Subject: Three-axis ball screw gantry for our catalogue

Hello,

We sell automation equipment to schools, test labs and small workshops. They keep asking for a ready-built three-axis ball screw gantry that they can bolt to a bench for pick-and-place, dispensing and light press work. We expect to sell 300 a year.

The strokes must be 400 mm across, 400 mm front to back and 100 mm up and down, all usable together. The tool weighs up to 5 kg. Our tool plates have four M5 holes on 60 x 40 mm. Each axis should push with 500 N and travel at 50 mm/s. Returning to a point from the same side, the tool should land within 0.05 mm. Work up to 50 mm tall stands on the bench below it.

Everything, moving parts included, has to stay within 750 mm of width, 800 mm of depth and 400 mm of height. One person should be able to lift the machine, so please stay under 20 kg.

We supply the control cabinet. It has 36 V two-phase step drivers set to 3 A, as many as you need, and its leads end in 16 mm round aviation plugs, which should all connect at one place at the back. Our customers stock size 23 motors: 57 mm flange, four holes on a 47.14 mm square, 38.1 mm pilot, 8 mm shaft. A technician must be able to change one with hand tools.

After power-up the machine has to find its own zero. When the stop button cuts the power, the tool must not sink onto the work.

It runs indoors in dry rooms, inside a guard that the customer provides. We want 5,000 running hours from it at full load.

Regards,
Product manager, bench automation

# The design

**What the brief loads**

The hardest case is 500 N of vertical push at the tool. The tool face stands well in front of the beam that carries it, so the push also tips every joint behind it. The second case is 5 kg hanging on an unpowered vertical axis. Speed is mild: 50 mm/s on a 5 mm lead is 600 rpm.

**Four modules of one series**

All axes use one 80 mm wide module: an extruded base, two rails, a ball screw and a carriage. Two lie flat as Y, 418 mm apart. One stands on edge across them as X, and a short one hangs upright as Z. The bases are 500 and 200 mm long, which leaves 411 and 111 mm between the stops.

| Choice | Taken | Alternative | Why it loses |
|---|---|---|---|
| Front-to-back motion | Bridge moves, work stands still | Moving table | A 400 mm table moving 400 mm sweeps 800 mm, the whole depth, before any motor |
| Y drive | A screw on each side | One screw at one side | 500 N at the far side racks the bridge with 500 x 0.418 = 209 N m |
| Screw | 16 x 5 | 16 x 10 | 0.90 N m x 2π x 0.9 / 0.010 m = 509 N, of which lifting 5.5 kg takes 54 N |
| Guides | Two 12 mm rails, 50 mm apart | One such rail | See below |

On X, a push in the plane of the tool face acts about 107 mm in front of the rails: 53.5 N m of roll. Over 50 mm this loads a block with 1.07 kN, against its 3.72 kN rating. One rail, with ball rows about 12 mm apart, would see 4.5 kN. A push along X is harder on these blocks: it acts 87 mm in front of the screw and, with one block a rail, gives each 500 x 0.087 / 2 = 22 N m of pitch.

**Keeping Z clear of the Y modules**

The Y end plates are 59 mm high. The Z module's lower end hangs 61 mm above the bench, so it passes over them and every stroke stays usable. A pin in the adapter fixes that height, and a second one keeps Z upright. With its motor on top, Z reaches 61 + 220 + 76 = 357 mm.

**Holding the bridge upright**

The same push acts 126.5 mm in front of the Y carriages' rear faces: 63 N m. A foot alone would pass this through the bridge's 20 mm wide lower edge. So a cheek is bolted to the bridge's back, and its two 20 mm thick legs go straight to the carriage's rear face. Four M5 at 6.5 kN keep that 24.5 mm high joint shut to 4 x 6.5 kN x 24.5 / 6 mm = 106 N m, enough even if one side takes everything. The legs pass either side of the bearing block's tower.

**Drive torque**

| Axis | Needed for 500 N, before weight and drag | Available |
|---|---|---|
| X, Z | 500 x 0.005 / (2π x 0.9) = 0.44 N m | 0.90 N m running, half of 1.8 N m holding |
| Y | Half of that on each screw with the tool midway, all on one with the tool over it | Two motors |

Motors 55 mm long, with 0.45 N m running and 0.9 N m holding, would fall short. With 5.5 kg to lift as well, Z needs 0.49 N m before drag; X, and a Y motor with the tool over its side, need 0.44 + 0.06 = 0.50 N m with it. As the drag is a guess, I count it twice: 0.49 + 2 x 0.06 = 0.61 N m. So all four motors are 76 mm long and hold 1.8 N m at 3 A.

Run against something solid, such a motor can push with 1.8 x 2π x 0.9 / 0.005 m = 2.0 kN. On Z that is 2000 x 0.1265 = 253 N m, nearly all of it on one side when the tool stands over it, and a cheek's joint stays shut only up to 106 N m. Each Y block there then takes about 2000 x 0.1 / 2 = 100 N m of pitch. The manual therefore has the cheeks' screws and the Y guides checked after a crash. That only finds the damage, so the point stays open: Z needs a torque limiter on its screw, or cheek joints and Y guides that stand 2.0 kN.

The motors drive the screws directly. A double row angular contact bearing at the motor end takes thrust both ways. With an axial factor of 1.41 it lasts (5200 / 705)³ x 10⁶ / (60 x 600) = 11,100 h. The far bearing slides in its seat with 0.5 mm of room; 20 K of warming moves a long screw about 0.1 mm against its base.

A rigid coupling would tie screw and motor into one shaft on four bearings. A backlash-free jaw coupling, rated 3 N m, allows 1 degree of angle but only 0.1 mm of offset. The motor plate therefore floats 0.3 mm on its screws and is tightened while a split sleeve holds both hubs in line.

**Lining up screw and rails**

Rail seats and shoulders are milled into the base. Rails, bearing block and end plate all locate on those shoulders, the last two with 0.06 mm of play a side before anodising. Height errors remain, so the nut has about 0.16 mm a side in its bore and is tightened last, once it has settled on the screw. It is a compact nut with two ears, sunk in the carriage. A standard flange, even cut to 40 mm across, would reach 65 mm, above the 61 mm tool face.

**Pieces and processes at 300 machines a year**

| Pieces | Material | Process and what it asks |
|---|---|---|
| Bases | Aluminium 6063-T6 | Extruded: slots and screw cores run the whole length; seats are milled |
| Nut strips | Steel C45 | Sawn key steel, drilled and tapped |
| End and motor plates, bearing blocks and caps, carriages, feet, cheeks, adapter | Aluminium 6061-T6 | Milled from bar, related seats in one holding, black anodised |
| Lock nuts | 11SMnPb30 | Turned; bearing face cut with the thread |
| Chain shelf, tray, arm, socket panel | Aluminium 5052-H32 | Laser cut and bent |
| Home flags | Steel DC01 | Laser cut and bent |
| Setting sleeve, packed loose; the program leaves it out | Acetal | Turned, bored to fit the 22 mm hubs, then split |

The milled 6061 pieces weigh about 3 kg. In steel they would add nearly 6 kg and take the machine past 20 kg.

Screws, guides, bearings, couplings, motors, switches, chains and connectors are bought.

**Cables and zero**

Each motor has one 6 mm cable. Those of Z run through a chain behind the bridge; those of Z and X then share a second chain beside the right Y module. All end at a rear panel with four motor sockets and one for the switches. Each module has an inductive home switch that trips 5.5 mm before the stop. Z homes first, then X, then Y. Each Y motor stops on its own switch, which squares the bridge.

**Assembly and service**

1. Slide strips and slot nuts into the base, with those for the bench, which the program leaves out; fit rails, blocks and carriage.
2. Bring in screw and nut, then the bearing block and end plate. Let the nut settle and tighten it.
3. Fit coupling and motor with the sleeve.
4. Bolt down one Y module, screw a foot and a cheek to each Y carriage, set the bridge on both, run it along, then tighten the second.
5. Screw the adapter to the X carriage and hang Z on its pins; add chains and cables.

A motor comes off with its plate: four M6 screws and one clamp screw. Grease reaches each nut through a nipple in its carriage. The nut covers four guide screws, so it must be run out along the screw to reach them.

**Check against the brief**

| Target | Verdict |
|---|---|
| 300 a year | Processes chosen for it; not costed |
| Strokes 400 x 400 x 100 mm together | Met: 411 x 411 x 111 mm between stops; Z clears Y by only 2 mm |
| 5 kg tool, M5 on 60 x 40 mm | Interface met; load to be tested |
| 500 N, 50 mm/s | To be tested: half of 1.8 N m is 0.90 N m running, against 0.61 N m needed with the lift and twice the drag. The motors are to be checked for that 0.61 N m at 600 rpm on 36 V. With Z over one side, each Y block takes about 500 x 0.1 / 2 = 25 N m of pitch, under the 36 N m of its catalogue |
| 0.05 mm return | To be tested; there are no encoders. The 0.1 mm that 20 K of warming moves a long screw is already too much, so it needs a warm-up run before work, or linear scales |
| Work 50 mm tall | Height met: 61 mm. The bench between the Y modules is 338 mm wide, so 62 mm of the X stroke lies over them. Question to the buyer: is that enough, or should the Y modules stand 62 mm further apart on a longer bridge, with the machine then about 628 + 62 = 690 mm wide, or 735 mm with the longer X carriage? Cables turning in front of the tray take about 50 mm at the back right |
| 750 x 800 x 400 mm | Met: about 628 x 711 x 357 mm, chain loops at full travel included; the brake has 43 mm of height left, the longer X base 122 mm of width |
| Under 20 kg | To be weighed: by estimate about 18.7 kg with chains and cables; the brake and the longer X module have 1.3 kg left |
| 36 V, 3 A drivers; rear plugs; size 23 motors | Met for motors of 1.3 N m or more with a 20 mm long shaft and the same keyed socket. The two shaft ends stand only 1 mm apart, so a longer shaft must be shortened |
| Motor change with hand tools | Met with the setting sleeve; one is packed with each machine |
| Finds its zero | To be tested |
| Tool stays up without power | Missed with drag alone; to be tested with the brake. Tool and slide turn the screw with 5.5 x 9.81 x 0.005 x 0.9 / 2π = 0.039 N m, against an estimated 0.06 N m of drag. Shorting the Z windings on a stop would only slow a fall: Z needs a spring-applied brake on its screw, which also holds with the motor off. Still to be worked out are the brake's size, its bracket between bearing block and coupling, and the longer screw end and base that make room for it. It also needs its own lead through both chains, a sixth socket at the rear and a supply in the cabinet that the stop button cuts |
| Dry room, inside a guard | Met; screws and rails lie open and rely on the guard |
| 5,000 h | Screw bearing met at 11,100 h. X guides missed: by catalogue 36 N m loads a block like 5.9 kN, so 22 N m counts as 3.6 kN and gives 50 x (3.72 / 3.6)³ = 55 km, against 5,000 h x 0.18 km/h = 900 km. X needs two blocks a rail, on a carriage and base at least 45 mm longer. The Y guides' life is still to be worked out, as a push along Y at the tool face tips them too; whole machine to be tested |

Among the thin walls are 1.85 mm between the nut's bore and the tool face, and 1 mm between a cheek's arch and the foot above it. I accept both to keep the machine low. Only the bridge ties the two Y modules together, so the second one has to be set and tightened again on the customer's bench. Question to the buyer: does that still count as ready-built, or must a cross tie join them?

The model that follows doesn't have the brake, the extra X blocks or the protection against a Z crash yet. That holds up the release, with width, height and weight to be added up again, and so do the buyer's answers on the cross tie and on the bench width, which sets the bridge's length.

design.py (build123d, millimetres) builds the pieces and their assembly, and ends with product, the parts list, where each made piece names the folder of its shop programs. Its other words: bodies: what moves as one, the first standing still; joins: how the copies of a body hold; joints: a tree, each at 0 in the pose drawn; stops: copies that meet at the end of a range; couples: gears, screws, belts and cables; cables: drawn only; order: each copy with the way it comes from, and how far; show: about six seconds of the product at work; stands: false if it is held, hung or bolted down; mounted: what a wall, door or bench holds; slings: cloth or cord fast to two bodies; carries: the load of its use; yearly: how many are made in a year; spec: the ratings, loads, sizes and flows of such a product; drives: what moves each axis; tools: tool points with their payload; unit: two parts of one bought reducer or screw. Part 1 of 3:

FILE: design.py
"""Three-axis ball screw gantry: two Y modules, an X bridge and a Z module of one 80 mm series."""
import math

from build123d import *

# A module's frame: x across, y along from the end plate's outer face, z up from the base's underside.

# ---- Modules
WIDTH = 80
LONG_STROKE, SHORT_STROKE = 400, 100  # 11 of overtravel come on top, to the end plate and the bearing block
PLATE_T = 10
LONG_BASE, SHORT_BASE = LONG_STROKE + 100, SHORT_STROKE + 100
AXIS_Z = 45  # ball screw above the base's underside
EDGE = 0.4  # broken edges
LEAD_IN = 0.5  # chamfer at the mouth of a seat

# ---- Metric screws, all set with medium thread lock: pitch, clearance hole, counterbore
PITCH = {3: 0.5, 4: 0.7, 5: 0.8, 6: 1}
CLEAR = {3: 3.4, 4: 4.5, 5: 5.5, 6: 6.6}
CBORE = {3: 6, 4: 8, 5: 9.5, 6: 11}
CAP_HEAD = {3: (5.5, 2.5), 4: (7, 3), 5: (8.5, 4), 6: (10, 5)}  # ISO 4762: head diameter, key
CSK_HEAD = {3: (6.72, 2), 5: (11.2, 3)}  # ISO 10642: head diameter, key
CSK_SINK = 0.1  # a countersunk head lies this far under its face
BUTTON_D, BUTTON_H, BUTTON_KEY = 7.6, 2.2, 2.5  # ISO 7380 M4
WASHER_D, WASHER_BORE, WASHER_T = 9, 4.3, 0.8  # ISO 7089 M4
NYLOC_AF, NYLOC_HEX, NYLOC_H, NYLOC_COLLAR = 7, 3.2, 5, 6.6  # ISO 10511 M4
STUD_D, STUD_L = 4, 12  # self-clinching, flush head
CLINCH_D, CLINCH_H, CLINCH_HOLE, CLINCH_SHANK = 6.3, 1.5, 4.2, 0.9  # self-clinching nut M3
PIN_D, PIN_L, PIN_FIT = 6, 14, 0.02  # ISO 2338; tight by so much in the adapter, free by as much in the Z base

# ---- Base profile
BASE_H, BASE_R, BASE_FILLET = 20, 1.5, 0.4
CORE_XS, CORE_Z, CORE_THREAD = (-30, -10, 10, 30), BASE_H / 2, 16  # M6 screw ports
TROUGH_TOP, TROUGH_FLOOR, TROUGH_DEPTH = 34, 22, 3
RIB_H, SEAT_STOCK = 1.2, 0.3  # a rib runs inside each rail; its shoulder and the rail's seat are milled, and are the module's datum
DATUM_PLAY = 0.06  # a side before anodising, of what straddles the two shoulders
LIP, SLOT_OPEN, SLOT_W, SLOT_H = 1.6, 6.2, 10.6, 3.6  # slot 6 of the 20 series of aluminium profiles
BOTTOM_SLOT_X = 20
STRIP_LIP, STRIP_OPEN, STRIP_ROOM_W, STRIP_ROOM_H = 1.4, 5, 8.6, 4.5  # slots under the rails
MIDDLE_VOID = [(5.5, 15), (5.5, 5.5), (12.7, 5.5), (12.7, 2)]  # its right half
INNER_VOID = [(14.5, 7.2), (25.5, 7.2), (25.5, 12.1), (18.7, 12.1), (18.7, 18), (14.5, 16.2)]
OUTER_VOID = [(27.3, 2), (32.8, 2), (32.8, 5.5), (27.3, 5.5)]
VOID_R = 1
STRIP_W, STRIP_T, STRIP_SHORT = 8, 4, 1  # key steel, this much shorter than its base

# ---- Guides: miniature profile rail 12 with long blocks (MGN12H)
RAIL_X, RAIL_W, RAIL_H, RAIL_WAIST = 25, 12, 8, 10
SHOULDER_X = RAIL_X - RAIL_W / 2
RAIL_PITCH, RAIL_FIRST, RAIL_GAP = 25, 28, 2  # hole pitch, first hole, room at each end of a rail
RAIL_HOLE, RAIL_SINK = 3.5, 4.5
GUIDE_W, GUIDE_H, GUIDE_UNDER, GUIDE_PLAY = 27, 13, 3, 0.03
GUIDE_L, GUIDE_STEEL, GUIDE_HOLES, GUIDE_THREAD = 45.4, 32.4, 20, 3.5
SEAL_SCREW_X, SEAL_SCREW_Z, SEAL_SCREW_D, SEAL_SCREW_H, SEAL_SCREW_SHANK = 7.3, 10.2, 3, 1, 1.6

# ---- Bearings: bore, outside, width, inner ring's outside
FAR_BEARING = (8, 22, 7, 12.5)  # 608
FIXED_BEARING = (8, 22, 11, 12.5)  # 30/8 double row angular contact, 5.2 kN: 11000 hours at the rated thrust and speed
JOURNAL_FIT = 0.008  # of the 608 on its ground journal (m5)
FAR_FLOAT = 0.5  # the 608's outer ring slides in an H7 seat and has this room

# ---- End plate and motor plate
END_PLATE_H, END_WINDOW = 59, 14
LUG_H, LUG_L = 2.5, 1.5  # two lugs lie on the rail seats, against the shoulders, and so locate the end plate's bearing
MOTOR_PLATE_H, MOTOR_PLATE_R = 76, 3
PLATE_SINK = 6.2  # counterbores of the M6 screws
MOTOR_HOLES, MOTOR_PILOT = 47.14, 38.1  # NEMA 23 flange
PILOT_BORE = MOTOR_PILOT + 0.1

# ---- Bearing block
COUPLING_GAP = 25  # from the tower to the motor plate
TOWER_T, TOWER_W, TOWER_TOP, TOWER_R, ROOT_R = 15, 34, END_PLATE_H, 3, 4
WING_L, WING_TOP, WING_R, WING_SINK = 23, 35, 1.5, 4.4
WING_SCREWS = (5.5, 17.5)  # from the tower's face toward the motor
ARCH_H, ARCH_R = 6, 4.5  # the block straddles the base's two shoulders
WING_GAP = 39  # between the wings, for the cap and the coupling
SEAT_LIP, BEARING_WINDOW = 1.5, 19  # the outer ring's shoulder, toward the carriage
CAP_T, CAP_H, CAP_HOLES, CAP_THREAD = 3, 2 * (TOWER_TOP - AXIS_Z), (24, 16), 8
CAP_NIP = 0.2  # the outer ring stands proud of its H7 seat, so the cap bears on it alone; the cap's screws are set crosswise to 0.3 N m
BEARING_END = SEAT_LIP + FIXED_BEARING[2]  # from the tower's face
TOWER_STEP = WING_L - BEARING_END + CAP_NIP  # from the wings' ends down to the cap's seat
LOCK_NUT_D, LOCK_NUT_T, LOCK_NUT_STEP, LOCK_PITCH = 17, 4, 0.3, 0.75  # M8 x 0.75, set with thread lock
LOCK_PIN_D, LOCK_PIN_DEPTH, LOCK_PIN_CIRCLE, LOCK_PINS = 2, 2, 12.5, 4  # for a pin spanner

# ---- Ball screw 16 x 5 and its nut
SCREW_D, LEAD, GROOVE_R, GROOVE_DEPTH = 16, 5, 1.75, 1.5
COLLAR_L, COLLAR_D, DRIVE_D, DRIVE_L, CENTRE_HOLE = 0.5, 11.5, 6, 14, 3.5
NUT_D, NUT_L, NUT_PLAY = 28, 42, 0.02
EAR_X, EAR_R, EAR_T = 18, 4.3, 3  # the series' compact nut is sunk in the carriage and has two ears; a DIN 69051 flange would stand above the tool face
WIPER_D, WIPER_T = 22, 2.5
DEFLECTOR_D, DEFLECTOR_DEPTH, DEFLECTOR_STEP = 9, 4, 10

# ---- Carriage
CARRIAGE_L, CARRIAGE_TOP, CARRIAGE_BOTTOM = 49, 61, 26
GUIDE_TOP = BASE_H + GUIDE_H
CHANNEL_PLAY = 0.1
CHANNEL_W, CHANNEL_XS = GUIDE_W + 2 * CHANNEL_PLAY, (-RAIL_X, RAIL_X + CHANNEL_PLAY)  # the right block lies against its channel's inner flank, the left one floats
GUIDE_SHIFT = -1.5  # the blocks lie flush with the face that looks at the end plate
GUIDE_SCREW_SEAT = GUIDE_TOP + 2  # the nut covers the four inner screws; with its own two undone, it is run out along the ball screw to free them
TOOL_HOLES, TOOL_THREAD = (60, 40), 13  # four M5 for the tool or the next axis
SIDE_HOLES, SIDE_HOLE_Z, SIDE_THREAD = 30, 54, 5.5  # two M3 a side for the home flag
NUT_SEAT, NUT_BORE_L, NUT_WINDOW, NUT_LEAD_IN = 5.5, 45.5, 22, 0.3
NUT_FLOAT = 0.15  # a side: the nut slides on its ears into the line of the screw's two bearings, and is tightened there
NUT_BORE = NUT_D + 2 * NUT_FLOAT
EAR_POCKET_R, EAR_THREAD = 4.5, 6.1
GREASE_WAY, GREASE_THREAD = 4, 7  # from a nipple in the left side, between the guide screws, to the nut's lube hole
NIPPLE_AF, NIPPLE_HEAD, NIPPLE_SHANK = 7, 3, 5.5  # DIN 3405 A M6

# ---- Coupling
# Two clamp hubs with a preloaded polyurethane spider between their jaws: it has no backlash, and gives 1 degree in angle and 0.1 in offset.
# The motor plate floats 0.3 on its screws, which are tightened while a split setting sleeve holds the two hubs in line.
COUPLING_D, COUPLING_L, COUPLING_OFF, COUPLING_SLIT = 22, 25, 2.5, 0.8
CLAMP_OUT, CLAMP_SEAT, CLAMP_ALONG = 7, 2.5, (6, 19)
HUB_L, JAW_GAP, JAW_BORE = 9.5, 0.5, 13  # each hub's two jaws end JAW_GAP short of the other hub
SPIDER_LEG, SPIDER_RING, SPIDER_BORE = 3, 12.5, 9  # both shaft ends stand free in its bore
JAW_L = COUPLING_L - 2 * HUB_L - JAW_GAP

# ---- Stepper motor, frame 23
MOTOR_W, MOTOR_R, MOTOR_FLAT, NOTCH_R = 57, 4, 38, 4.5
FLANGE_T, FRONT_CAP, STACK_L, REAR_CAP = 5, 9, 55, 12
MOTOR_L = FRONT_CAP + STACK_L + REAR_CAP
PILOT_H, FLANGE_HOLE, REAR_HOLE, CAP_WALL = 1.6, 5.1, 11, 2
SHAFT_D, SHAFT_L, SHAFT_FLAT, SHAFT_FLAT_L = 8, 20, 0.5, 15
ROTOR_D, AIR_GAP, ROTOR_TEETH, TOOTH, MAGNET_T, MAGNET_D = 34.8, 0.2, 50, 1, 2, 30
POLES, POLE_W, SHOE_T, SHOE_GAP, YOKE_D = 8, 6, 1.5, 2.5, 49
COIL_T, COIL_H, COIL_R = 3, 4, 19.3  # wall, radial height, inner radius
BEARING_BOSS = 27
SOCKET, PLUG, PLUG_OUT = (10, 9.5, 6), (8, 7, 8), 3  # width, thickness, length; the plug's grip
SOCKET_Z = REAR_CAP / 2 - MOTOR_L

# ---- The gantry as it stands
SPAN = 418  # between the Y screws
Y_AT, X_AT, Z_AT = 267, 255, 122  # each carriage's middle along its module
Z_FOOT = END_PLATE_H + 2
FOOT_T, FOOT_RELIEF, FOOT_MARGIN = 6, 1, 7  # the relief lets the X carriage pass
SLOT_SCREW_GRIP = 5.5  # under the head of an M5 x 10 that goes into a slot nut
SEAT_FRONT = TOOL_HOLES[1] / 2 - BASE_H / 2  # the bridge's seat, from the Y carriage's middle
SEAT_BACK = SEAT_FRONT + BASE_H
FOOT_FRONT, FOOT_BACK = -TOOL_HOLES[1] / 2 - FOOT_MARGIN, SEAT_BACK - 0.5
# Each cheek is bolted to the bridge's back, and by two legs straight to its carriage's rear face, so the foot carries no moment. Four M5 at 6 N m (6.5 kN) keep
# that face shut to 105 N m a side; the rated Z thrust brings 63 N m on both together. The legs pass either side of the bearing block's tower
LEG_T, LEG_BOTTOM, LEG_TOP, LEG_GAP, LEG_R = 20, WING_TOP + 1.5, TOWER_TOP + 1, TOWER_W + 4, 5.5
LEG_SCREWS, LEG_THREAD = [(side * x, z) for x, z in ((23.5, 56), (28, 41)) for side in (-1, 1)], 11.5
CHEEK_STEP = SEAT_BACK - CARRIAGE_L / 2  # the foot's overhang rests on it
CHEEK_T, CHEEK_H, CHEEK_SLOT_X = LEG_T - CHEEK_STEP, 76, 15
ADAPTER_T, ADAPTER_BELOW, ADAPTER_SHOULDER = 10, 40, 50  # heights are from the X screw
TONGUE_W, TONGUE_TOP, TONGUE_R, TONGUE_ROOT, TONGUE_MIDDLE, TONGUE_PITCH = 60, 105, 3, 7.5, 75, 20  # its screws are reached over the bridge and its flag
HEIGHT_PIN, SLOT_PIN = (0, 50), (BOTTOM_SLOT_X, -18)  # one pin enters a hole in the Z base, the other its slot
BRIDGE_BACK, BRIDGE_Z = Y_AT + SEAT_BACK, CARRIAGE_TOP + FOOT_T + WIDTH / 2
BRIDGE_LEFT = -LONG_BASE / 2 - PLATE_T
Z_X, Z_BACK = BRIDGE_LEFT + X_AT, BRIDGE_BACK - CARRIAGE_TOP - ADAPTER_T
Z_PIN_Y = BRIDGE_Z + HEIGHT_PIN[1] - Z_FOOT - PLATE_T  # along the Z base

# ---- Home switches, one on each module's side slot at its motor end
SWITCH_L, SWITCH_W, SWITCH_T, SWITCH_EYE, SWITCH_HOLES = 40, 12, 6, 5, (20, 34)  # the sensing spot and the screws, from its nose
SWITCH_GAP, OVERTRAVEL = 1.5, 5.5  # it trips this far before the carriage meets the bearing block
FLAG_T, FLAG_BEND, FLAG_W, FLAG_STRIP, FLAG_END = 1, 1, 12, 10, 6  # FLAG_END: beyond each screw
FLAG_JOG, FLAG_DROP = 16, SIDE_HOLE_Z - (BASE_H - SWITCH_W) / 2  # below its screws
FLAG_HALF, FLAG_OUT = SIDE_HOLES / 2 + FLAG_END, SWITCH_T + SWITCH_GAP

# ---- Cable chains and what carries them
CHAIN_PITCH, CHAIN_H, CHAIN_R, CHAIN_WALL, CHAIN_BAR, CHAIN_PIN = 20, 15, 38, 1.5, 8, 4
X_CHAIN, Y_CHAIN = (16, 17), (30, 18)  # inner width, links
ANCHOR_L, ANCHOR_FLOOR, ANCHOR_HOLE, ANCHOR_IN, ANCHOR_COMB = 22, 2.5, 12.5, 4, 4  # a chain's end bracket; lengths are from its pivot
SHEET_T, SHEET_BEND, SHEET_CORNER = 2, 2, 2
TRAY_TOP, TRAY_W, TRAY_FLANGE, TRAY_FRONT, TRAY_L = 22, 69, 19, 345, 240  # inside the right Y module, behind the tool's reach
TRAY_SCREW_YS, TRAY_CLIP = (365, 430, 495), (155, 520)
Y_LANE, Y_FIXED, Y_MOVING = 121, 370, 376  # the Y chain's middle in x, and its two end pivots in y
SHELF_TOP, SHELF_FRONT, SHELF_W, SHELF_L, SHELF_FLANGE, SHELF_TAB = TRAY_TOP + 2 * CHAIN_R, BRIDGE_BACK + CHEEK_T, 34, 490, 25, 42  # behind the cheeks
SHELF_SCREW_X, SHELF_SCREW_UP, SHELF_CLIP_XS = 25, 17, (50, 190)  # SHELF_SCREW_X: either side of a cheek's middle
X_LANE, X_FIXED, X_MOVING = 331, -34, Z_X - ANCHOR_HOLE  # the X chain's middle in y, and its two end pivots in x
ARM_T, ARM_BEND, ARM_W, ARM_UP, ARM_SCREWS = 3, 4, 28, 40, (17, 32)  # from the bend's outer corner
ARM_TOP, ARM_FRONT = SHELF_TOP + 2 * CHAIN_R, Z_BACK + ADAPTER_T
ARM_OUT = X_LANE + X_CHAIN[0] / 2 + 5 - ARM_FRONT

# ---- Wiring
PANEL_H, PANEL_L, PANEL_Y = 32, 176, LONG_BASE + 2 * PLATE_T
PANEL_FLANGE, PANEL_FLOOR, PANEL_NOTCH, PANEL_NOTCH_R = 50, 60, (8, 5), 0.8  # the notch relieves both bends
PANEL_SCREWS, PANEL_SOCKETS, SOCKET_UP = (28, 42), (46, 72, 98, 124, 150), 19  # from the bends' outer corners
SIGNAL_SOCKET = 3  # which of them takes the switches
FLOOR_CLIP, FLANGE_CLIP_UP, BENCH_HOLE, Z_CLIP_UP = 52, 24, (167, 25), 245
CABLE_D, LEAD_D, CABLE_BEND = 6, 2.5, 22  # motor cable, switch lead, radius of the bends that stand still
CLIP_W, CLIP_T, CLIP_BEND, CLIP_HX, CLIP_END = 10, 1.2, 1, 11, 16
CLIP_LEGS, CLIP_RISE = 2 * CLIP_T + 0.2, CABLE_D / 2 + CLIP_T
GX_THREAD, GX_HOLE, GX_FRONT, GX_BACK, GX_INSIDE = 16, 16.2, 11.5, 7.5, 13.2  # GX16 panel socket
GX_FLANGE, GX_FLANGE_T, GX_NUT, GX_NUT_T = 19, 2.5, 18, 2
GX_PIN_CIRCLE, GX_CUP = 7.6, 4.5
MOTOR_PINS, SIGNAL_PINS = (1.5, 4, 0), (1, 7, 1)  # diameter, on the circle, in the middle
T_NUT_L, T_NUT_END, T_NUT_W, T_NUT_T, T_NUT_BEVEL = 12, 4.5, 10, 3.1, 1  # slot nut; its sprung ball keeps it where it is set
T_NUT_NECK, T_NUT_RIB, T_NUT_BALL, T_NUT_BALL_X = 5.8, 1.3, 2.5, 5

LOW = (Align.CENTER, Align.CENTER, Align.MIN)
HIGH = (Align.CENTER, Align.CENTER, Align.MAX)
STANDING = (Align.CENTER, Align.MIN)


# ---- Patterns

def grid(across, along, x=0, y=0):
    return [(x + i * across / 2, y + j * along / 2) for i, j in ((-1, -1), (1, -1), (1, 1), (-1, 1))]


def tower_face(base):
    """Where the bearing block begins along a module."""
    return PLATE_T + base - COUPLING_GAP - TOWER_T


def rail_holes(base):
    return list(range(RAIL_FIRST, tower_face(base) - RAIL_GAP - RAIL_W // 2, RAIL_PITCH))


def wing_holes(base):
    return [tower_face(base) + y for y in WING_SCREWS]


PLATE_SCREWS = [(x, CORE_Z) for x in CORE_XS]
MOTOR_SCREWS = grid(MOTOR_HOLES, MOTOR_HOLES, y=AXIS_Z)
GUIDE_SCREWS = [p for x in (-RAIL_X, RAIL_X) for p in grid(GUIDE_HOLES, GUIDE_HOLES, x, GUIDE_SHIFT)]
SIDE_HOLE_YS = (GUIDE_SHIFT - SIDE_HOLES / 2, GUIDE_SHIFT + SIDE_HOLES / 2)
GREASE_PORT = Location((-WIDTH / 2, GUIDE_SHIFT, AXIS_Z), (0, -90, 0))
CAP_SCREWS = grid(*CAP_HOLES, y=AXIS_Z)
CHEEK_HOLES = grid(2 * CHEEK_SLOT_X, 2 * BOTTOM_SLOT_X, y=FOOT_T + WIDTH / 2)
CHEEK_LEG_HOLES = [(x, z - CARRIAGE_TOP) for x, z in LEG_SCREWS]
CHEEK_THREADS = [(side * SHELF_SCREW_X, SHELF_TOP - SHEET_T + SHELF_SCREW_UP - CARRIAGE_TOP) for side in (-1, 1)]
ADAPTER_TO_CARRIAGE = grid(*reversed(TOOL_HOLES))
ADAPTER_TO_BASE = [(x, TONGUE_MIDDLE + k * TONGUE_PITCH) for k in (-1, 0, 1) for x in (-BOTTOM_SLOT_X, BOTTOM_SLOT_X)]
ADAPTER_PINS = [HEIGHT_PIN, SLOT_PIN]
ADAPTER_THREADS = [(0, ARM_TOP - ARM_T + up - BRIDGE_Z) for up in ARM_SCREWS]
FLOOR_STUDS = [(x + CLIP_HX, FLOOR_CLIP) for x in PANEL_SOCKETS]


def anchor_spread(chain):
    """Where a chain bracket's two screws stand across it."""
    return [side * (chain[0] / 2 - ANCHOR_IN) for side in (-1, 1)]


# In each sheet's own frame: x out from the flange, y along it
TRAY_SIDE = (SPAN - WIDTH) / 2
TRAY_NUTS = [(TRAY_SIDE - Y_LANE + across, Y_FIXED - ANCHOR_HOLE - TRAY_FRONT) for across in anchor_spread(Y_CHAIN)]
TRAY_STUD = (TRAY_SIDE - TRAY_CLIP[0], TRAY_CLIP[1] - TRAY_FRONT)
SHELF_SCREW_YS = [cheek * SPAN / 2 + x for cheek in (-1, 1) for x, _ in CHEEK_THREADS]
SHELF_NUTS = [*[(X_LANE - SHELF_FRONT + across, -X_FIXED - ANCHOR_HOLE) for across in anchor_spread(X_CHAIN)],
              *[(Y_MOVING - ANCHOR_HOLE - SHELF_FRONT, across - Y_LANE) for across in anchor_spread(Y_CHAIN)]]
SHELF_STUDS = [(SHELF_W - CLIP_END + CLIP_HX - 1, -x) for x in SHELF_CLIP_XS]
SHELF_TAB_END, SHELF_TAB_YS = Y_MOVING - SHELF_FRONT, (-Y_LANE - SHELF_TAB / 2, -Y_LANE + SHELF_TAB / 2)
ARM_NUTS = [(X_LANE - ARM_FRONT + across, 0) for across in anchor_spread(X_CHAIN)]


# ---- Features that several pieces share

def tap_drill_depth(size, thread):
    return thread + 1.5 * PITCH[size] + 0.05


def tapped_hole(size, thread):
    """A blind tapped hole, down from z = 0, with the tap drill's run-out and point."""
    core, deep = (size - PITCH[size]) / 2, tap_drill_depth(size, thread)
    with BuildPart(mode=Mode.PRIVATE) as hole:
        with BuildSketch(Plane.XZ):
            Polygon((0, 0), (0, -deep - core / math.tan(math.radians(59))), (core, -deep), (core, -thread), (size / 2, -thread), (size / 2, 0), align=None)
        revolve(axis=Axis.Z)
    return hole.part


def seat(d, depth):
    """A bored seat, down from z = 0, with its lead-in."""
    with BuildPart(mode=Mode.PRIVATE) as bore:
        with BuildSketch(Plane.XZ):
            Polygon((0, 0), (0, -depth), (d / 2, -depth), (d / 2, -LEAD_IN), (d / 2 + LEAD_IN, 0), align=None)
        revolve(axis=Axis.Z)
    return bore.part


def rims(part):
    """The outlines of a plate's two faces."""
    faces = part.faces().sort_by(Axis.Z)
    return faces[0].outer_wire().edges() + faces[-1].outer_wire().edges()


def mirrored(half):
    """An outline's corners (x, y, radius), anticlockwise, from those of its right half."""
    return half + [(-x, y, r) for x, y, r in reversed(half)]


def rounded(corners):
    with BuildSketch(mode=Mode.PRIVATE) as outline:
        Polygon(*[(x, y) for x, y, _ in corners], align=None)
        for x, y, r in corners:
            if r:
                fillet(outline.vertices().sort_by_distance((x, y, 0))[0], r)
    return outline.sketch


def flipped(x, y, z=0):
    return Location((x, y, z), (180, 0, 0))


# ---- Pieces that the maker makes

def base_section():
    """As extruded, with stock on the rail seats and shoulders."""
    with BuildSketch(mode=Mode.PRIVATE) as section:
        RectangleRounded(WIDTH, BASE_H + SEAT_STOCK, BASE_R, align=STANDING)
        Rectangle(2 * (SHOULDER_X + SEAT_STOCK), BASE_H + RIB_H, align=STANDING)
        half = [(TROUGH_FLOOR / 2, BASE_H - TROUGH_DEPTH), (TROUGH_TOP / 2, BASE_H), (TROUGH_TOP / 2, BASE_H + RIB_H)]
        Polygon(*half, *[(-x, z) for x, z in reversed(half)], align=None, mode=Mode.SUBTRACT)
        under = [Location((side * BOTTOM_SLOT_X, 0)) for side in (-1, 1)]
        beside = [Location((side * WIDTH / 2, BASE_H / 2), side * 90) for side in (-1, 1)]
        above = [Location((side * RAIL_X, BASE_H), 180) for side in (-1, 1)]
        for mouths, lip, opening, wide, high in ((under + beside, LIP, SLOT_OPEN, SLOT_W, SLOT_H), (above, STRIP_LIP, STRIP_OPEN, STRIP_ROOM_W, STRIP_ROOM_H)):
            with Locations(*mouths):
                Rectangle(opening, 2 * lip, mode=Mode.SUBTRACT)
                with Locations((0, lip)):
                    RectangleRounded(wide, high, BASE_FILLET / 2, align=STANDING, mode=Mode.SUBTRACT)
        with Locations(*PLATE_SCREWS):
            Circle((6 - PITCH[6]) / 2, mode=Mode.SUBTRACT)
        with BuildSketch(mode=Mode.SUBTRACT) as voids:
            Polygon(*[(-x, z) for x, z in MIDDLE_VOID], *reversed(MIDDLE_VOID), align=None)
            for void in (INNER_VOID, OUTER_VOID):
                Polygon(*void, align=None)
                Polygon(*[(-x, z) for x, z in reversed(void)], align=None)
            fillet(voids.vertices(), VOID_R)
    return section.sketch


def base(length):
    with BuildPart() as profile:
        with BuildSketch(Plane.XZ):
            add(base_section())
        extrude(amount=-length)
        with Locations(*[(side * (SHOULDER_X + WIDTH / 2), 0, BASE_H) for side in (-1, 1)]):  # rail seats and shoulders
            Box(WIDTH, length, RIB_H, align=(Align.CENTER, Align.MIN, Align.MIN), mode=Mode.SUBTRACT)
        with Locations(*[Location((x, y, CORE_Z), (turn, 0, 0)) for x in CORE_XS for y, turn in ((0, 90), (length, -90))]):
            Cylinder(6 / 2, CORE_THREAD, align=HIGH, mode=Mode.SUBTRACT)  # M6
    return profile.part


def make_long_base():
    return base(LONG_BASE)


def make_short_base():
    with BuildPart() as profile:
        add(base(SHORT_BASE))
        with Locations(flipped(HEIGHT_PIN[0], Z_PIN_Y)):
            Hole((PIN_D + PIN_FIT) / 2, PIN_L - ADAPTER_T)
    return profile.part


def strip_holes(length):
    """The threads of a nut strip: size, and place from its end."""
    start = PLATE_T + STRIP_SHORT / 2
    return [(3, y - start) for y in rail_holes(length)] + [(4, y - start) for y in wing_holes(length)]


def nut_strip(length):
    with BuildPart() as strip:
        Box(STRIP_W, length - STRIP_SHORT, STRIP_T, align=(Align.CENTER, Align.MIN, Align.MAX))
        for size in (3, 4):
            with Locations(*[(0, y) for thread, y in strip_holes(length) if thread == size]):
                Hole(size / 2)
    return strip.part


def make_long_nut_strip():
    return nut_strip(LONG_BASE)


def make_short_nut_strip():
    return nut_strip(SHORT_BASE)


def lug_outlines():
    inner, outer = SHOULDER_X + DATUM_PLAY, SHOULDER_X + RAIL_W
    return [[(x0, BASE_H, 0), (x1, BASE_H, 0), (x1, BASE_H + LUG_H, 0), (x0, BASE_H + LUG_H, 0)] for x0, x1 in ((-outer, -inner), (inner, outer))]


def make_end_plate():
    """The face on z = 0 lies on the base's end; y is the module's height."""
    _, outside, width, _ = FAR_BEARING
    with BuildPart() as plate:
        with BuildSketch():
            Rectangle(WIDTH, END_PLATE_H, align=STANDING)
        extrude(amount=PLATE_T)
        chamfer(rims(plate), EDGE)
        with BuildSketch():
            for lug in lug_outlines():
                add(rounded(lug))
        extrude(amount=-LUG_L)
        chamfer(plate.edges().group_by(Axis.Z)[0], EDGE)
        with Locations(flipped(0, AXIS_Z)):
            add(seat(outside, width + FAR_FLOAT), mode=Mode.SUBTRACT)
        with Locations((0, AXIS_Z, PLATE_T)):
            CounterSinkHole(END_WINDOW / 2, END_WINDOW / 2 + EDGE, counter_sink_angle=90)
        with Locations(*[(x, y, PLATE_T) for x, y in PLATE_SCREWS]):
            CounterBoreHole(CLEAR[6] / 2, CBORE[6] / 2, PLATE_SINK)
    return plate.part


def make_motor_plate():
    with BuildPart() as plate:
        with BuildSketch() as outline:
            Rectangle(WIDTH, MOTOR_PLATE_H, align=STANDING)
            fillet(outline.vertices().group_by(Axis.Y)[-1], MOTOR_PLATE_R)
        extrude(amount=PLATE_T)
        chamfer(rims(plate), EDGE)
        with Locations((0, AXIS_Z, PLATE_T)):
            add(seat(PILOT_BORE, PLATE_T), mode=Mode.SUBTRACT)
        with Locations(*MOTOR_SCREWS):
            Hole(4 / 2)  # M4
        with Locations(*[(x, y, PLATE_T) for x, y in PLATE_SCREWS]):
            CounterBoreHole(CLEAR[6] / 2, CBORE[6] / 2, PLATE_SINK)
    return plate.part


def tee_outline(arch=True):
    """The bearing block seen along the screw."""
    flank = SHOULDER_X + DATUM_PLAY
    under = [(flank, BASE_H + ARCH_H, ARCH_R), (flank, BASE_H, 0)] if arch else []
    return mirrored([*under, (WIDTH / 2, BASE_H, 0), (WIDTH / 2, WING_TOP, WING_R), (TOWER_W / 2, WING_TOP, ROOT_R), (TOWER_W / 2, TOWER_TOP, TOWER_R)])


def make_bearing_block():
    """The wings' ends on z = 0 look at the motor; y is the module's height."""
    _, outside, width, _ = FIXED_BEARING
    with BuildPart() as block:
        with BuildSketch():
            add(rounded(tee_outline()))
        extrude(amount=WING_L)
        chamfer(block.faces().sort_by(Axis.Z)[-1].edges(), EDGE)
        with BuildSketch():  # only the wings run on toward the motor
            Rectangle(WING_GAP, TOWER_TOP, align=STANDING)
            with Locations((0, WING_TOP)):
                Rectangle(WIDTH, TOWER_TOP, align=STANDING)
        extrude(amount=TOWER_STEP, mode=Mode.SUBTRACT)
        with Locations(flipped(0, AXIS_Z, TOWER_STEP)):
            add(seat(outside, width - CAP_NIP), mode=Mode.SUBTRACT)
            Hole(BEARING_WINDOW / 2)
        with Locations(*[flipped(x, y, TOWER_STEP) for x, y in CAP_SCREWS]):
            add(tapped_hole(3, CAP_THREAD), mode=Mode.SUBTRACT)
        with Locations(*[Location((x, WING_TOP, WING_L - z), (-90, 0, 0)) for x in (-RAIL_X, RAIL_X) for z in WING_SCREWS]):
            CounterBoreHole(CLEAR[4] / 2, CBORE[4] / 2, WING_SINK)
    return block.part


def make_bearing_cap():
    """The face on z = 0 looks at the motor, the other bears on the outer ring"""
    with BuildPart() as cap:
        with BuildSketch():
            RectangleRounded(TOWER_W, CAP_H, TOWER_R)
            Circle(BEARING_WINDOW / 2, mode=Mode.SUBTRACT)
        extrude(amount=CAP_T)
        chamfer(cap.faces().sort_by(Axis.Z)[0].outer_wire().edges(), EDGE)
        with Locations(*[flipped(x, y) for x, y in grid(*CAP_HOLES)]):
            CounterSinkHole(CLEAR[3] / 2, CSK_HEAD[3][0] / 2 + CSK_SINK, counter_sink_angle=90)
    return cap.part


def make_carriage():
    """In the module's frame, about its own middle; the nut goes in from +y."""
    motor_face = Plane((0, CARRIAGE_L / 2, AXIS_Z), x_dir=(1, 0, 0), z_dir=(0, 1, 0))
    with BuildPart() as carriage:
        with BuildSketch(Plane.XY.offset(CARRIAGE_BOTTOM)):
            Rectangle(WIDTH, CARRIAGE_L)
        extrude(amount=CARRIAGE_TOP - CARRIAGE_BOTTOM)
        chamfer(carriage.faces().sort_by(Axis.Z)[-1].edges(), EDGE)
        with Locations(*[(x, 0, GUIDE_TOP) for x in CHANNEL_XS]):
            Box(CHANNEL_W, CARRIAGE_L, GUIDE_H, align=HIGH, mode=Mode.SUBTRACT)
        with BuildSketch(motor_face):
            SlotCenterToCenter(2 * EAR_X, 2 * EAR_POCKET_R)
        extrude(amount=-NUT_SEAT, mode=Mode.SUBTRACT)
        with Locations(motor_face):
            CounterBoreHole(NUT_WINDOW / 2, NUT_BORE / 2, NUT_BORE_L)
            Cone(NUT_BORE / 2, NUT_BORE / 2 + NUT_LEAD_IN, NUT_LEAD_IN, align=HIGH, mode=Mode.SUBTRACT)
            with Locations((-EAR_X, 0, -NUT_SEAT), (EAR_X, 0, -NUT_SEAT)):
                add(tapped_hole(4, EAR_THREAD), mode=Mode.SUBTRACT)
        with Locations(*[(x, y, CARRIAGE_TOP) for x, y in GUIDE_SCREWS]):
            CounterBoreHole(CLEAR[3] / 2, CBORE[3] / 2, CARRIAGE_TOP - GUIDE_SCREW_SEAT)
        with Locations(*[(x, y, CARRIAGE_TOP) for x, y in grid(*TOOL_HOLES)]):
            add(tapped_hole(5, TOOL_THREAD), mode=Mode.SUBTRACT)
        with Locations(*[Location((side * WIDTH / 2, y, SIDE_HOLE_Z), (0, side * 90, 0)) for side in (-1, 1) for y in SIDE_HOLE_YS]):
            add(tapped_hole(3, SIDE_THREAD), mode=Mode.SUBTRACT)
        with Locations(GREASE_PORT):
            add(tapped_hole(6, GREASE_THREAD), mode=Mode.SUBTRACT)
            Hole(GREASE_WAY / 2, WIDTH / 2)
    return carriage.part


def make_bridge_carriage():
    """A carriage with four more threads, for a cheek's legs."""
    with BuildPart() as carriage:
        add(make_carriage())
        with Locations(*[Location((x, CARRIAGE_L / 2, z), (-90, 0, 0)) for x, z in LEG_SCREWS]):
            add(tapped_hole(5, LEG_THREAD), mode=Mode.SUBTRACT)
    return carriage.part


def make_bridge_foot():
    """Lies on a Y carriage; its origin is the middle of that carriage's top."""
    with BuildPart() as foot:
        with BuildSketch():
            with Locations((0, FOOT_FRONT)):
                Rectangle(WIDTH, FOOT_BACK - FOOT_FRONT, align=STANDING)
        extrude(amount=FOOT_T)
        chamfer(foot.faces().sort_by(Axis.Z)[0].edges(), EDGE)
        with Locations((0, FOOT_FRONT, FOOT_T)):
            Box(WIDTH, SEAT_FRONT - FOOT_FRONT, FOOT_RELIEF, align=(Align.CENTER, Align.MIN, Align.MAX), mode=Mode.SUBTRACT)
        with Locations(*[(x, y, FOOT_T) for x, y in grid(*TOOL_HOLES)]):
            CounterSinkHole(CLEAR[5] / 2, CSK_HEAD[5][0] / 2 + CSK_SINK + FOOT_RELIEF, counter_sink_angle=90)
    return foot.part


def cheek_outline():
    toe, crown = LEG_BOTTOM - CARRIAGE_TOP, LEG_TOP - CARRIAGE_TOP
    return mirrored([(LEG_GAP / 2, crown, LEG_R), (LEG_GAP / 2, toe, 0), (WIDTH / 2, toe, 0), (WIDTH / 2, CHEEK_H, MOTOR_PLATE_R)])


def make_bridge_cheek():
    """The legs lie on z = 0 against a Y carriage's rear face, whose top is y = 0; the bridge lies against the step"""
    with BuildPart() as cheek:
        with BuildSketch():
            add(rounded(cheek_outline()))
        extrude(amount=LEG_T)
        chamfer(cheek.faces().sort_by(Axis.Z)[-1].edges(), EDGE)
        Box(WIDTH, CHEEK_H, CHEEK_STEP, align=(Align.CENTER, Align.MIN, Align.MIN), mode=Mode.SUBTRACT)
        with Locations(*[(x, y, LEG_T) for x, y in CHEEK_HOLES]):
            CounterBoreHole(CLEAR[5] / 2, CBORE[5] / 2, CHEEK_T - SLOT_SCREW_GRIP)
        with Locations(*CHEEK_LEG_HOLES):
            Hole(CLEAR[5] / 2)
        with Locations(*CHEEK_THREADS):
            Hole(4 / 2)  # M4
    return cheek.part


def adapter_outline():
    return mirrored([(WIDTH / 2, -ADAPTER_BELOW, 0), (WIDTH / 2, ADAPTER_SHOULDER, 0), (TONGUE_W / 2, ADAPTER_SHOULDER, TONGUE_ROOT), (TONGUE_W / 2, TONGUE_TOP, TONGUE_R)])


def make_z_adapter():
    """The face on z = 0 lies on the X carriage, the other carries the Z base."""
    with BuildPart() as adapter:
        with BuildSketch():
            add(rounded(adapter_outline()))
        extrude(amount=ADAPTER_T)
        chamfer(rims(adapter), EDGE)
        with Locations(*[(x, y, ADAPTER_T) for x, y in ADAPTER_TO_CARRIAGE]):
            CounterSinkHole(CLEAR[5] / 2, CSK_HEAD[5][0] / 2 + CSK_SINK, counter_sink_angle=90)
        with Locations(*[flipped(x, y) for x, y in ADAPTER_TO_BASE]):
            CounterBoreHole(CLEAR[5] / 2, CBORE[5] / 2, ADAPTER_T - SLOT_SCREW_GRIP)
        with Locations(*[(x, y, ADAPTER_T) for x, y in ADAPTER_PINS]):
            add(seat(PIN_D - PIN_FIT, ADAPTER_T), mode=Mode.SUBTRACT)
        with Locations(*ADAPTER_THREADS):
            Hole(4 / 2)  # M4
    return adapter.part


def make_lock_nut():
    """The step on z = 0 bears on the inner ring only."""
    with BuildPart() as nut:
        with Locations((0, 0, LOCK_NUT_STEP)):
            Cylinder(LOCK_NUT_D / 2, LOCK_NUT_T - LOCK_NUT_STEP, align=LOW)
        chamfer(nut.edges().filter_by(GeomType.CIRCLE), LOCK_NUT_STEP)
        Cylinder(COLLAR_D / 2, LOCK_NUT_STEP, align=LOW)
        Hole(FIXED_BEARING[0] / 2)
        with PolarLocations(LOCK_PIN_CIRCLE / 2, LOCK_PINS):
            with Locations((0, 0, LOCK_NUT_T)):
                Hole(LOCK_PIN_D / 2, LOCK_PIN_DEPTH)
    return nut.part


def angle_section(leg, flange, thickness, radius):
    """A bent sheet with its outer corner on the origin."""
    return rounded([(0, 0, radius + thickness), (leg, 0, 0), (leg, thickness, 0), (thickness, thickness, radius), (thickness, flange, 0), (0, flange, 0)])


def round_off(sheet, *corners):
    """Rounds the corners of a sheet's outline that lie nearest to these points."""
    fillet([sheet.edges().sort_by_distance(corner)[0] for corner in corners], SHEET_CORNER)


def angle_corners(leg, flange, thickness, ends):
    return [corner for y in ends for corner in ((leg, y, thickness / 2), (thickness / 2, y, flange))]


ON_FLOOR, ON_FLANGE = (-90, 0, 0), (0, 90, 0)


def make_socket_panel():
    """Its wall lies on z = 0, its flange on x = 0 against a Y base, its floor on y = 0 on the bench"""
    along, up = PANEL_NOTCH
    with BuildPart() as panel:
        with BuildSketch(Plane.XZ.offset(-up)):
            add(angle_section(PANEL_L, PANEL_FLANGE, SHEET_T, SHEET_BEND))
        extrude(amount=up - PANEL_H)
        with BuildSketch(Plane.YZ.offset(along)):
            add(angle_section(PANEL_H, PANEL_FLOOR, SHEET_T, SHEET_BEND))
        extrude(amount=PANEL_L - along)
        fillet(panel.edges().filter_by(Axis.Z).sort_by_distance((along, up, SHEET_T / 2))[0], PANEL_NOTCH_R)
        round_off(panel, (PANEL_L, PANEL_H, SHEET_T / 2), *[(SHEET_T / 2, y, PANEL_FLANGE) for y in (up, PANEL_H)], *[(x, SHEET_T / 2, PANEL_FLOOR) for x in (along, PANEL_L)])
        with Locations(*[(x, SOCKET_UP) for x in PANEL_SOCKETS]):
            Hole(GX_HOLE / 2, SHEET_T)
        with Locations(*[Location((SHEET_T, BASE_H / 2, z), ON_FLANGE) for z in PANEL_SCREWS]):
            Hole(CLEAR[4] / 2, SHEET_T)
        with Locations(Location((SHEET_T, FLANGE_CLIP_UP, PANEL_SCREWS[1]), ON_FLANGE), *[Location((x, SHEET_T, z), ON_FLOOR) for x, z in FLOOR_STUDS]):
            Hole(STUD_D / 2, SHEET_T)
        with Locations(Location((BENCH_HOLE[0], SHEET_T, BENCH_HOLE[1]), ON_FLOOR)):
            Hole(CLEAR[5] / 2, SHEET_T)
    return panel.part


def make_cable_arm():
    """Carries the X chain's moving end over the bridge. Its leg lies on z = 0, its flange on x = 0 against the adapter"""
    with BuildPart() as arm:
        with BuildSketch(Plane.XZ):
            add(angle_section(ARM_OUT, ARM_UP, ARM_T, ARM_BEND))
        extrude(amount=ARM_W / 2, both=True)
        round_off(arm, *angle_corners(ARM_OUT, ARM_UP, ARM_T, (-ARM_W / 2, ARM_W / 2)))
        with Locations(*[Location((0, 0, z), ON_FLANGE) for z in ARM_SCREWS]):
            Hole(CLEAR[4] / 2)
        with Locations(*ARM_NUTS):
            Hole(CLINCH_HOLE / 2)
    return arm.part


def make_chain_shelf():
    """The X chain rolls on it, and its tab takes the Y chain's moving end. Its floor lies on z = 0, its flange on x = 0 against the cheeks"""
    with BuildPart() as shelf:
        with BuildSketch(Plane.XZ):
            add(angle_section(SHELF_W, SHELF_FLANGE, SHEET_T, SHEET_BEND))
        extrude(amount=SHELF_L / 2, both=True)
        with Locations((SHELF_W, -Y_LANE)):
            Box(SHELF_TAB_END - SHELF_W, SHELF_TAB, SHEET_T, align=(Align.MIN, Align.CENTER, Align.MIN))
        round_off(shelf, *angle_corners(SHELF_W, SHELF_FLANGE, SHEET_T, (-SHELF_L / 2, SHELF_L / 2)), *[(x, y, SHEET_T / 2) for x in (SHELF_W, SHELF_TAB_END) for y in SHELF_TAB_YS])
        with Locations(*[Location((0, y, SHELF_SCREW_UP), ON_FLANGE) for y in SHELF_SCREW_YS]):
            Hole(CLEAR[4] / 2)
        with Locations(*SHELF_NUTS):
            Hole(CLINCH_HOLE / 2)
        with Locations(*SHELF_STUDS):
            Hole(STUD_D / 2)
    return shelf.part


def make_chain_tray():
    """The Y chain rolls on the face on z = 0; the flange on x = 0 hangs down on the right Y base's side slot"""
    with BuildPart() as tray:
        with BuildSketch(Plane.XZ):
            add(angle_section(TRAY_W, TRAY_FLANGE, SHEET_T, SHEET_BEND))
        extrude(amount=-TRAY_L)
        round_off(tray, *angle_corners(TRAY_W, TRAY_FLANGE, SHEET_T, (0, TRAY_L)))
        with Locations(*[Location((0, y - TRAY_FRONT, TRAY_TOP - BASE_H / 2), ON_FLANGE) for y in TRAY_SCREW_YS]):
            Hole(CLEAR[4] / 2)
        with Locations(*TRAY_NUTS):
            Hole(CLINCH_HOLE / 2)
        with Locations(TRAY_STUD):
            Hole(STUD_D / 2)
    return tray.part


def make_home_flag():
    """Its strip lies on z = 0 against a carriage's side; its leg is joggled out and passes over the switch"""
    outer, knee = FLAG_BEND + FLAG_T, FLAG_T - FLAG_JOG
    with BuildPart() as flag:
        with BuildSketch(Plane.YZ.offset(-FLAG_HALF)):
            add(rounded([(0, 0, 0), (0, FLAG_T, 0), (knee, FLAG_T, FLAG_BEND), (knee, FLAG_OUT + FLAG_T, outer), (-FLAG_DROP, FLAG_OUT + FLAG_T, 0),
                         (-FLAG_DROP, FLAG_OUT, 0), (-FLAG_JOG, FLAG_OUT, FLAG_BEND), (-FLAG_JOG, 0, outer)]))
        extrude(amount=FLAG_W)
        Box(2 * FLAG_HALF, FLAG_STRIP, FLAG_T, align=LOW)
        strip = [(FLAG_HALF, FLAG_STRIP / 2), (-FLAG_HALF, FLAG_STRIP / 2), (FLAG_HALF, -FLAG_STRIP / 2), (FLAG_W - FLAG_HALF, -FLAG_STRIP / 2)]
        round_off(flag, *[(x, y, FLAG_T / 2) for x, y in strip], *[(x - FLAG_HALF, -FLAG_DROP, FLAG_OUT + FLAG_T / 2) for x in (0, FLAG_W)])
        with GridLocations(SIDE_HOLES, 0, 2, 1):
            Hole(CLEAR[3] / 2)
    return flag.part


# ---- Bought: guides

def rail_section(play=0):
    wide, waist = RAIL_W / 2 + play, RAIL_WAIST / 2 + play
    half = [(wide, 0), (wide, 0.45 * RAIL_H), (waist, 0.58 * RAIL_H), (waist, 0.68 * RAIL_H), (wide, 0.8 * RAIL_H), (wide, RAIL_H - EDGE + play), (wide - EDGE, RAIL_H + play)]
    with BuildSketch(mode=Mode.PRIVATE) as section:
        Polygon(*half, *[(-x, z) for x, z in reversed(half)], align=None)
    return section.sketch


def rail_length(length):
    return tower_face(length) - PLATE_T - 2 * RAIL_GAP

def rail(length):
    with BuildPart() as bar:
        with BuildSketch(Plane.XZ):
            add(rail_section())
        extrude(amount=-rail_length(length))
        with Locations(*[(0, y - PLATE_T - RAIL_GAP, RAIL_H) for y in rail_holes(length)]):
            CounterBoreHole(RAIL_HOLE / 2, CBORE[3] / 2, RAIL_SINK)
    return bar.part


def make_long_rail():
    return rail(LONG_BASE)


def make_short_rail():
    return rail(SHORT_BASE)


def make_guide_block():
    with BuildPart() as block:
        with BuildSketch(Plane.XZ):
            with Locations((0, GUIDE_UNDER)):
                RectangleRounded(GUIDE_W, GUIDE_H - GUIDE_UNDER, EDGE, align=STANDING)
            add(rail_section(GUIDE_PLAY), mode=Mode.SUBTRACT)
        extrude(amount=GUIDE_STEEL / 2, both=True)
        with Locations(*[(x, y, GUIDE_H) for x, y in grid(GUIDE_HOLES, GUIDE_HOLES)]):
            Hole(3 / 2, GUIDE_THREAD + 0.5)
    return block.part


SEAL_SCREWS = [Location((x, -GUIDE_L / 2, SEAL_SCREW_Z), (90, 0, 0)) for x in (-SEAL_SCREW_X, SEAL_SCREW_X)]


def make_guide_seals():
    """The two moulded return caps with their end seals."""
    with BuildPart() as caps:
        with BuildSketch(Plane.XZ.offset(GUIDE_STEEL / 2)):
            with Locations((0, GUIDE_UNDER)):
                RectangleRounded(GUIDE_W - EDGE, GUIDE_H - GUIDE_UNDER - EDGE, EDGE, align=STANDING)
            add(rail_section(0.15), mode=Mode.SUBTRACT)
        extrude(amount=(GUIDE_L - GUIDE_STEEL) / 2)
        with Locations(*SEAL_SCREWS):
            CounterBoreHole(SEAL_SCREW_SHANK / 2, SEAL_SCREW_D / 2, SEAL_SCREW_H - 0.2)
        with Locations(Location((0, -GUIDE_L / 2, SEAL_SCREW_Z), (90, 0, 0))):
            Hole(1, 2)  # grease hole
        mirror(about=Plane.XZ)
    return caps.part


def make_guide_seal_screws():
    with BuildPart() as screws:
        with Locations(*SEAL_SCREWS):
            Cylinder(SEAL_SCREW_SHANK / 2, (GUIDE_L - GUIDE_STEEL) / 2, align=HIGH)
            with Locations((0, 0, 0.2)):
                Cylinder(SEAL_SCREW_D / 2, SEAL_SCREW_H, align=HIGH)
                Cylinder(SEAL_SCREW_D / 5, SEAL_SCREW_H, mode=Mode.SUBTRACT)
        mirror(about=Plane.XZ)
    return screws.part


# ---- Bought: ball screws and bearings

def thread_length(length):
    return tower_face(length) - PLATE_T - 2 * COLLAR_L


def ball_screw(length):
    """Along z from the start of the ball thread; the ends are machined to order."""
    thread, path_r = thread_length(length), SCREW_D / 2 - GROOVE_DEPTH + GROOVE_R
    tower, far_end = thread + COLLAR_L, -COLLAR_L - FAR_BEARING[2]
    shoulder, step, end = tower + SEAT_LIP, tower + BEARING_END + LOCK_NUT_T, tower + TOWER_T + DRIVE_L
    with BuildPart() as turn:
        with BuildLine():
            Helix(LEAD, LEAD, path_r)
        with BuildSketch(Plane.XZ):
            with Locations((path_r, 0)):
                Circle(GROOVE_R)
        sweep(is_frenet=True)
    with BuildPart() as screw:
        Cylinder(SCREW_D / 2, thread, rotation=(0, 0, 90), align=LOW)
        with Locations(*[(0, 0, z) for z in range(1 - 2 * LEAD, int(thread) + LEAD, LEAD)]):
            add(turn.part, mode=Mode.SUBTRACT)
        with BuildSketch(Plane.XZ):
            far, fixed, drive, collar = (FAR_BEARING[0] + JOURNAL_FIT) / 2, FIXED_BEARING[0] / 2, DRIVE_D / 2, COLLAR_D / 2
            Polygon((0, 0), (0, far_end + CENTRE_HOLE * 0.87), (CENTRE_HOLE / 2, far_end), (far - LEAD_IN, far_end), (far, far_end + LEAD_IN),
                    (far, -COLLAR_L), (collar, -COLLAR_L), (collar, 0), align=None)
            Polygon((0, thread), (collar, thread), (collar, shoulder), (fixed, shoulder), (fixed, step), (fixed - LEAD_IN, step + LEAD_IN),
                    (drive, step + LEAD_IN), (drive, end - LEAD_IN), (drive - LEAD_IN, end), (0, end), align=None)
        revolve(axis=Axis.Z)
    return screw.part


def make_long_ball_screw():
    return ball_screw(LONG_BASE)


def make_short_ball_screw():
    return ball_screw(SHORT_BASE)


DEFLECTORS = [Rot(0, 0, 90 + 120 * k) * Location((NUT_D / 2 - NUT_PLAY, 0, -DEFLECTOR_STEP * (k + 1)), (0, 90, 0)) for k in range(3)]
WIPERS = [(0, 0, EAR_T - WIPER_T), (0, 0, EAR_T - NUT_L)]


def make_ball_nut():
    """The ears seat on z = 0, the body lies below; its balls and their track are left out"""
    with BuildPart() as nut:
        with Locations((0, 0, EAR_T)):
            Cylinder((NUT_D - NUT_PLAY) / 2, NUT_L, align=HIGH)
        chamfer(nut.edges().sort_by(Axis.Z)[0], 0.8)
        with BuildSketch():
            SlotCenterToCenter(2 * EAR_X, 2 * EAR_R)
        extrude(amount=EAR_T)
        with Locations((-EAR_X, 0), (EAR_X, 0)):
            Hole(CLEAR[4] / 2)
        Hole(SCREW_D / 2 + 0.2)
        with Locations(*WIPERS):
            Cylinder(WIPER_D / 2, WIPER_T, align=LOW, mode=Mode.SUBTRACT)
        with Locations(*DEFLECTORS):
            Cylinder(DEFLECTOR_D / 2, 2 * DEFLECTOR_DEPTH, mode=Mode.SUBTRACT)
        with Locations(Location((NUT_D / 2, 0, GUIDE_SHIFT + NUT_SEAT - CARRIAGE_L / 2), (0, 90, 0))):
            Hole(GREASE_WAY / 2, NUT_D / 2)  # lube hole
    return nut.part


def make_nut_wipers():
    with BuildPart() as wipers:
        with Locations(*WIPERS):
            Cylinder(WIPER_D / 2, WIPER_T, align=LOW)
        Hole(SCREW_D / 2 + 0.1)
    return wipers.part


def make_nut_deflectors():
    with BuildPart() as plugs:
        with Locations(*DEFLECTORS):
            with Locations((0, 0, -DEFLECTOR_DEPTH)):
                Cylinder(DEFLECTOR_D / 2, DEFLECTOR_DEPTH - 1, align=LOW)
    return plugs.part


def inner_ring(bore, outside, width, shoulder):
    with BuildPart() as ring:
        Cylinder(shoulder / 2, width, align=LOW)
        Hole(bore / 2)
    return ring.part


def outer_ring(bore, outside, width, shoulder):
    """With its two shields, which lie 0.3 under the faces."""
    with BuildPart() as ring:
        Cylinder(outside / 2, width, align=LOW)
        Hole(shoulder / 2 + 0.05)
        with Locations((0, 0, 0), (0, 0, width)):
            Cylinder((outside - 0.2 * (outside - bore)) / 2, 0.6, mode=Mode.SUBTRACT)
    return ring.part


def coupling_hub(bore, side, clamp):
    """One hub of the jaw coupling along z, below (side -1) or above (1) its middle; the slit looks to +y, the screw comes from -x."""
    end = Plane((0, 0, (1 + side) * COUPLING_L / 2), x_dir=(1, 0, 0), z_dir=(0, 0, -side))
    with BuildPart() as hub:
        with BuildSketch(end):
            Circle(COUPLING_D / 2)
            Circle(bore / 2, mode=Mode.SUBTRACT)
        extrude(amount=HUB_L)
        chamfer(hub.faces().sort_by(Axis(end.origin, end.z_dir))[0].edges(), LEAD_IN)
        with BuildSketch(end.offset(HUB_L)):  # jaws
            with PolarLocations(0, 2):
                with Locations((SPIDER_LEG / 2, SPIDER_LEG / 2)):
                    Rectangle(COUPLING_D, COUPLING_D, align=Align.MIN)
            Circle(COUPLING_D / 2, mode=Mode.INTERSECT)
            Circle(JAW_BORE / 2, mode=Mode.SUBTRACT)
        extrude(amount=JAW_L)
        Box(COUPLING_SLIT, COUPLING_D, COUPLING_L, align=(Align.CENTER, Align.MIN, Align.MIN), mode=Mode.SUBTRACT)
        with Locations(Location((0, CLAMP_OUT, clamp), (0, -90, 0))):
            Hole(3 / 2)
            Cylinder(CLEAR[3] / 2, COUPLING_D, align=LOW, mode=Mode.SUBTRACT)
            with Locations((0, 0, CLAMP_SEAT)):
                Cylinder(CBORE[3] / 2, COUPLING_D, align=LOW, mode=Mode.SUBTRACT)
    return hub.part


def make_coupling():
    """The hub on the ball screw."""
    return coupling_hub(DRIVE_D, -1, CLAMP_ALONG[0])


def make_coupling_motor_hub():
    return coupling_hub(SHAFT_D, 1, CLAMP_ALONG[1])


def make_coupling_spider():
    """As it sits, squeezed between the jaws."""
    with BuildPart() as spider:
        with BuildSketch(Plane.XY.offset(HUB_L + JAW_GAP)):
            Rectangle(2 * COUPLING_D, SPIDER_LEG)
            Rectangle(SPIDER_LEG, 2 * COUPLING_D)
            Circle(COUPLING_D / 2, mode=Mode.INTERSECT)
            Circle(SPIDER_RING / 2)
            Circle(SPIDER_BORE / 2, mode=Mode.SUBTRACT)
        extrude(amount=JAW_L - JAW_GAP)
    return spider.part


# ---- Bought: the stepper motor; its flange lies on z = 0, the shaft points to +z, the socket to -y

MOTOR_BEARING_ZS = (PILOT_H - 1 - FAR_BEARING[2], CAP_WALL - MOTOR_L)


def motor_outline():
    with BuildSketch(mode=Mode.PRIVATE) as outline:
        Rectangle(MOTOR_W, MOTOR_FLAT)
        Rectangle(MOTOR_FLAT, MOTOR_W)
        fillet([v for v in outline.vertices() if max(abs(v.X), abs(v.Y)) < MOTOR_W / 2 - 1], NOTCH_R)
        fillet([v for v in outline.vertices() if max(abs(v.X), abs(v.Y)) > MOTOR_W / 2 - 1], 1.5)
    return outline.sketch


def make_motor_front_cap():
    with BuildPart() as cap:
        with BuildSketch():
            RectangleRounded(MOTOR_W, MOTOR_W, MOTOR_R)
            with GridLocations(MOTOR_HOLES, MOTOR_HOLES, 2, 2):
                Circle(FLANGE_HOLE / 2, mode=Mode.SUBTRACT)
        extrude(amount=-FLANGE_T)
        with BuildSketch(Plane.XY.offset(-FLANGE_T)):
            add(motor_outline())
        extrude(amount=FLANGE_T - FRONT_CAP)
        Cylinder(MOTOR_PILOT / 2, PILOT_H, align=LOW)
        with BuildSketch(Plane.XY.offset(-CAP_WALL)):  # room for the coil ends
            Circle(YOKE_D / 2 + 1)
            Circle(BEARING_BOSS / 2, mode=Mode.SUBTRACT)
        extrude(amount=-FRONT_CAP, mode=Mode.SUBTRACT)
        with Locations(flipped(0, 0, -FRONT_CAP)):
            CounterBoreHole(REAR_HOLE / 2 + 1, FAR_BEARING[1] / 2, FRONT_CAP + MOTOR_BEARING_ZS[0] + FAR_BEARING[2])
    return cap.part


def make_motor_stator():
    bore = ROTOR_D / 2 + AIR_GAP
    with BuildPart() as stack:
        with BuildSketch(Plane.XY.offset(-FRONT_CAP)):
            add(motor_outline())
            Circle(YOKE_D / 2, mode=Mode.SUBTRACT)
            Circle(bore + SHOE_T)
            with PolarLocations((bore + YOKE_D / 2) / 2, POLES):
                Rectangle(YOKE_D / 2 - bore + 1, POLE_W)
            with PolarLocations(bore, POLES, start_angle=180 / POLES):
                Rectangle(3 * SHOE_T, SHOE_GAP, mode=Mode.SUBTRACT)
            Circle(bore, mode=Mode.SUBTRACT)
        extrude(amount=-STACK_L)
    return stack.part


def make_motor_windings():
    with BuildPart() as coil:
        with BuildSketch(Plane.YZ.offset(COIL_R)):
            with Locations((0, -FRONT_CAP - STACK_L / 2)):
                RectangleRounded(POLE_W + 2 * COIL_T, STACK_L + 2 * COIL_T, COIL_T)
                Rectangle(POLE_W, STACK_L, mode=Mode.SUBTRACT)
        extrude(amount=COIL_H)
    with BuildPart() as windings:
        with PolarLocations(0, POLES):
            add(coil.part)
    return windings.part


def make_motor_rear_cap():
    with BuildPart() as cap:
        with BuildSketch(Plane.XY.offset(-MOTOR_L)):
            add(motor_outline())
            Circle(REAR_HOLE / 2, mode=Mode.SUBTRACT)
        extrude(amount=REAR_CAP)
        chamfer(cap.faces().sort_by(Axis.Z)[0].edges(), 0.7)
        with BuildSketch(Plane.XY.offset(CAP_WALL - MOTOR_L)):
            Circle(YOKE_D / 2 + 1)
            Circle(BEARING_BOSS / 2, mode=Mode.SUBTRACT)
            Circle(FAR_BEARING[1] / 2)
        extrude(amount=REAR_CAP, mode=Mode.SUBTRACT)
    return cap.part


def make_motor_bearings():
    bore, outside, width, _ = FAR_BEARING
    with BuildPart() as bearings:
        with Locations(*[(0, 0, z) for z in MOTOR_BEARING_ZS]):
            Cylinder(outside / 2, width, align=LOW)
        Hole(bore / 2 + 0.03)
    return bearings.part
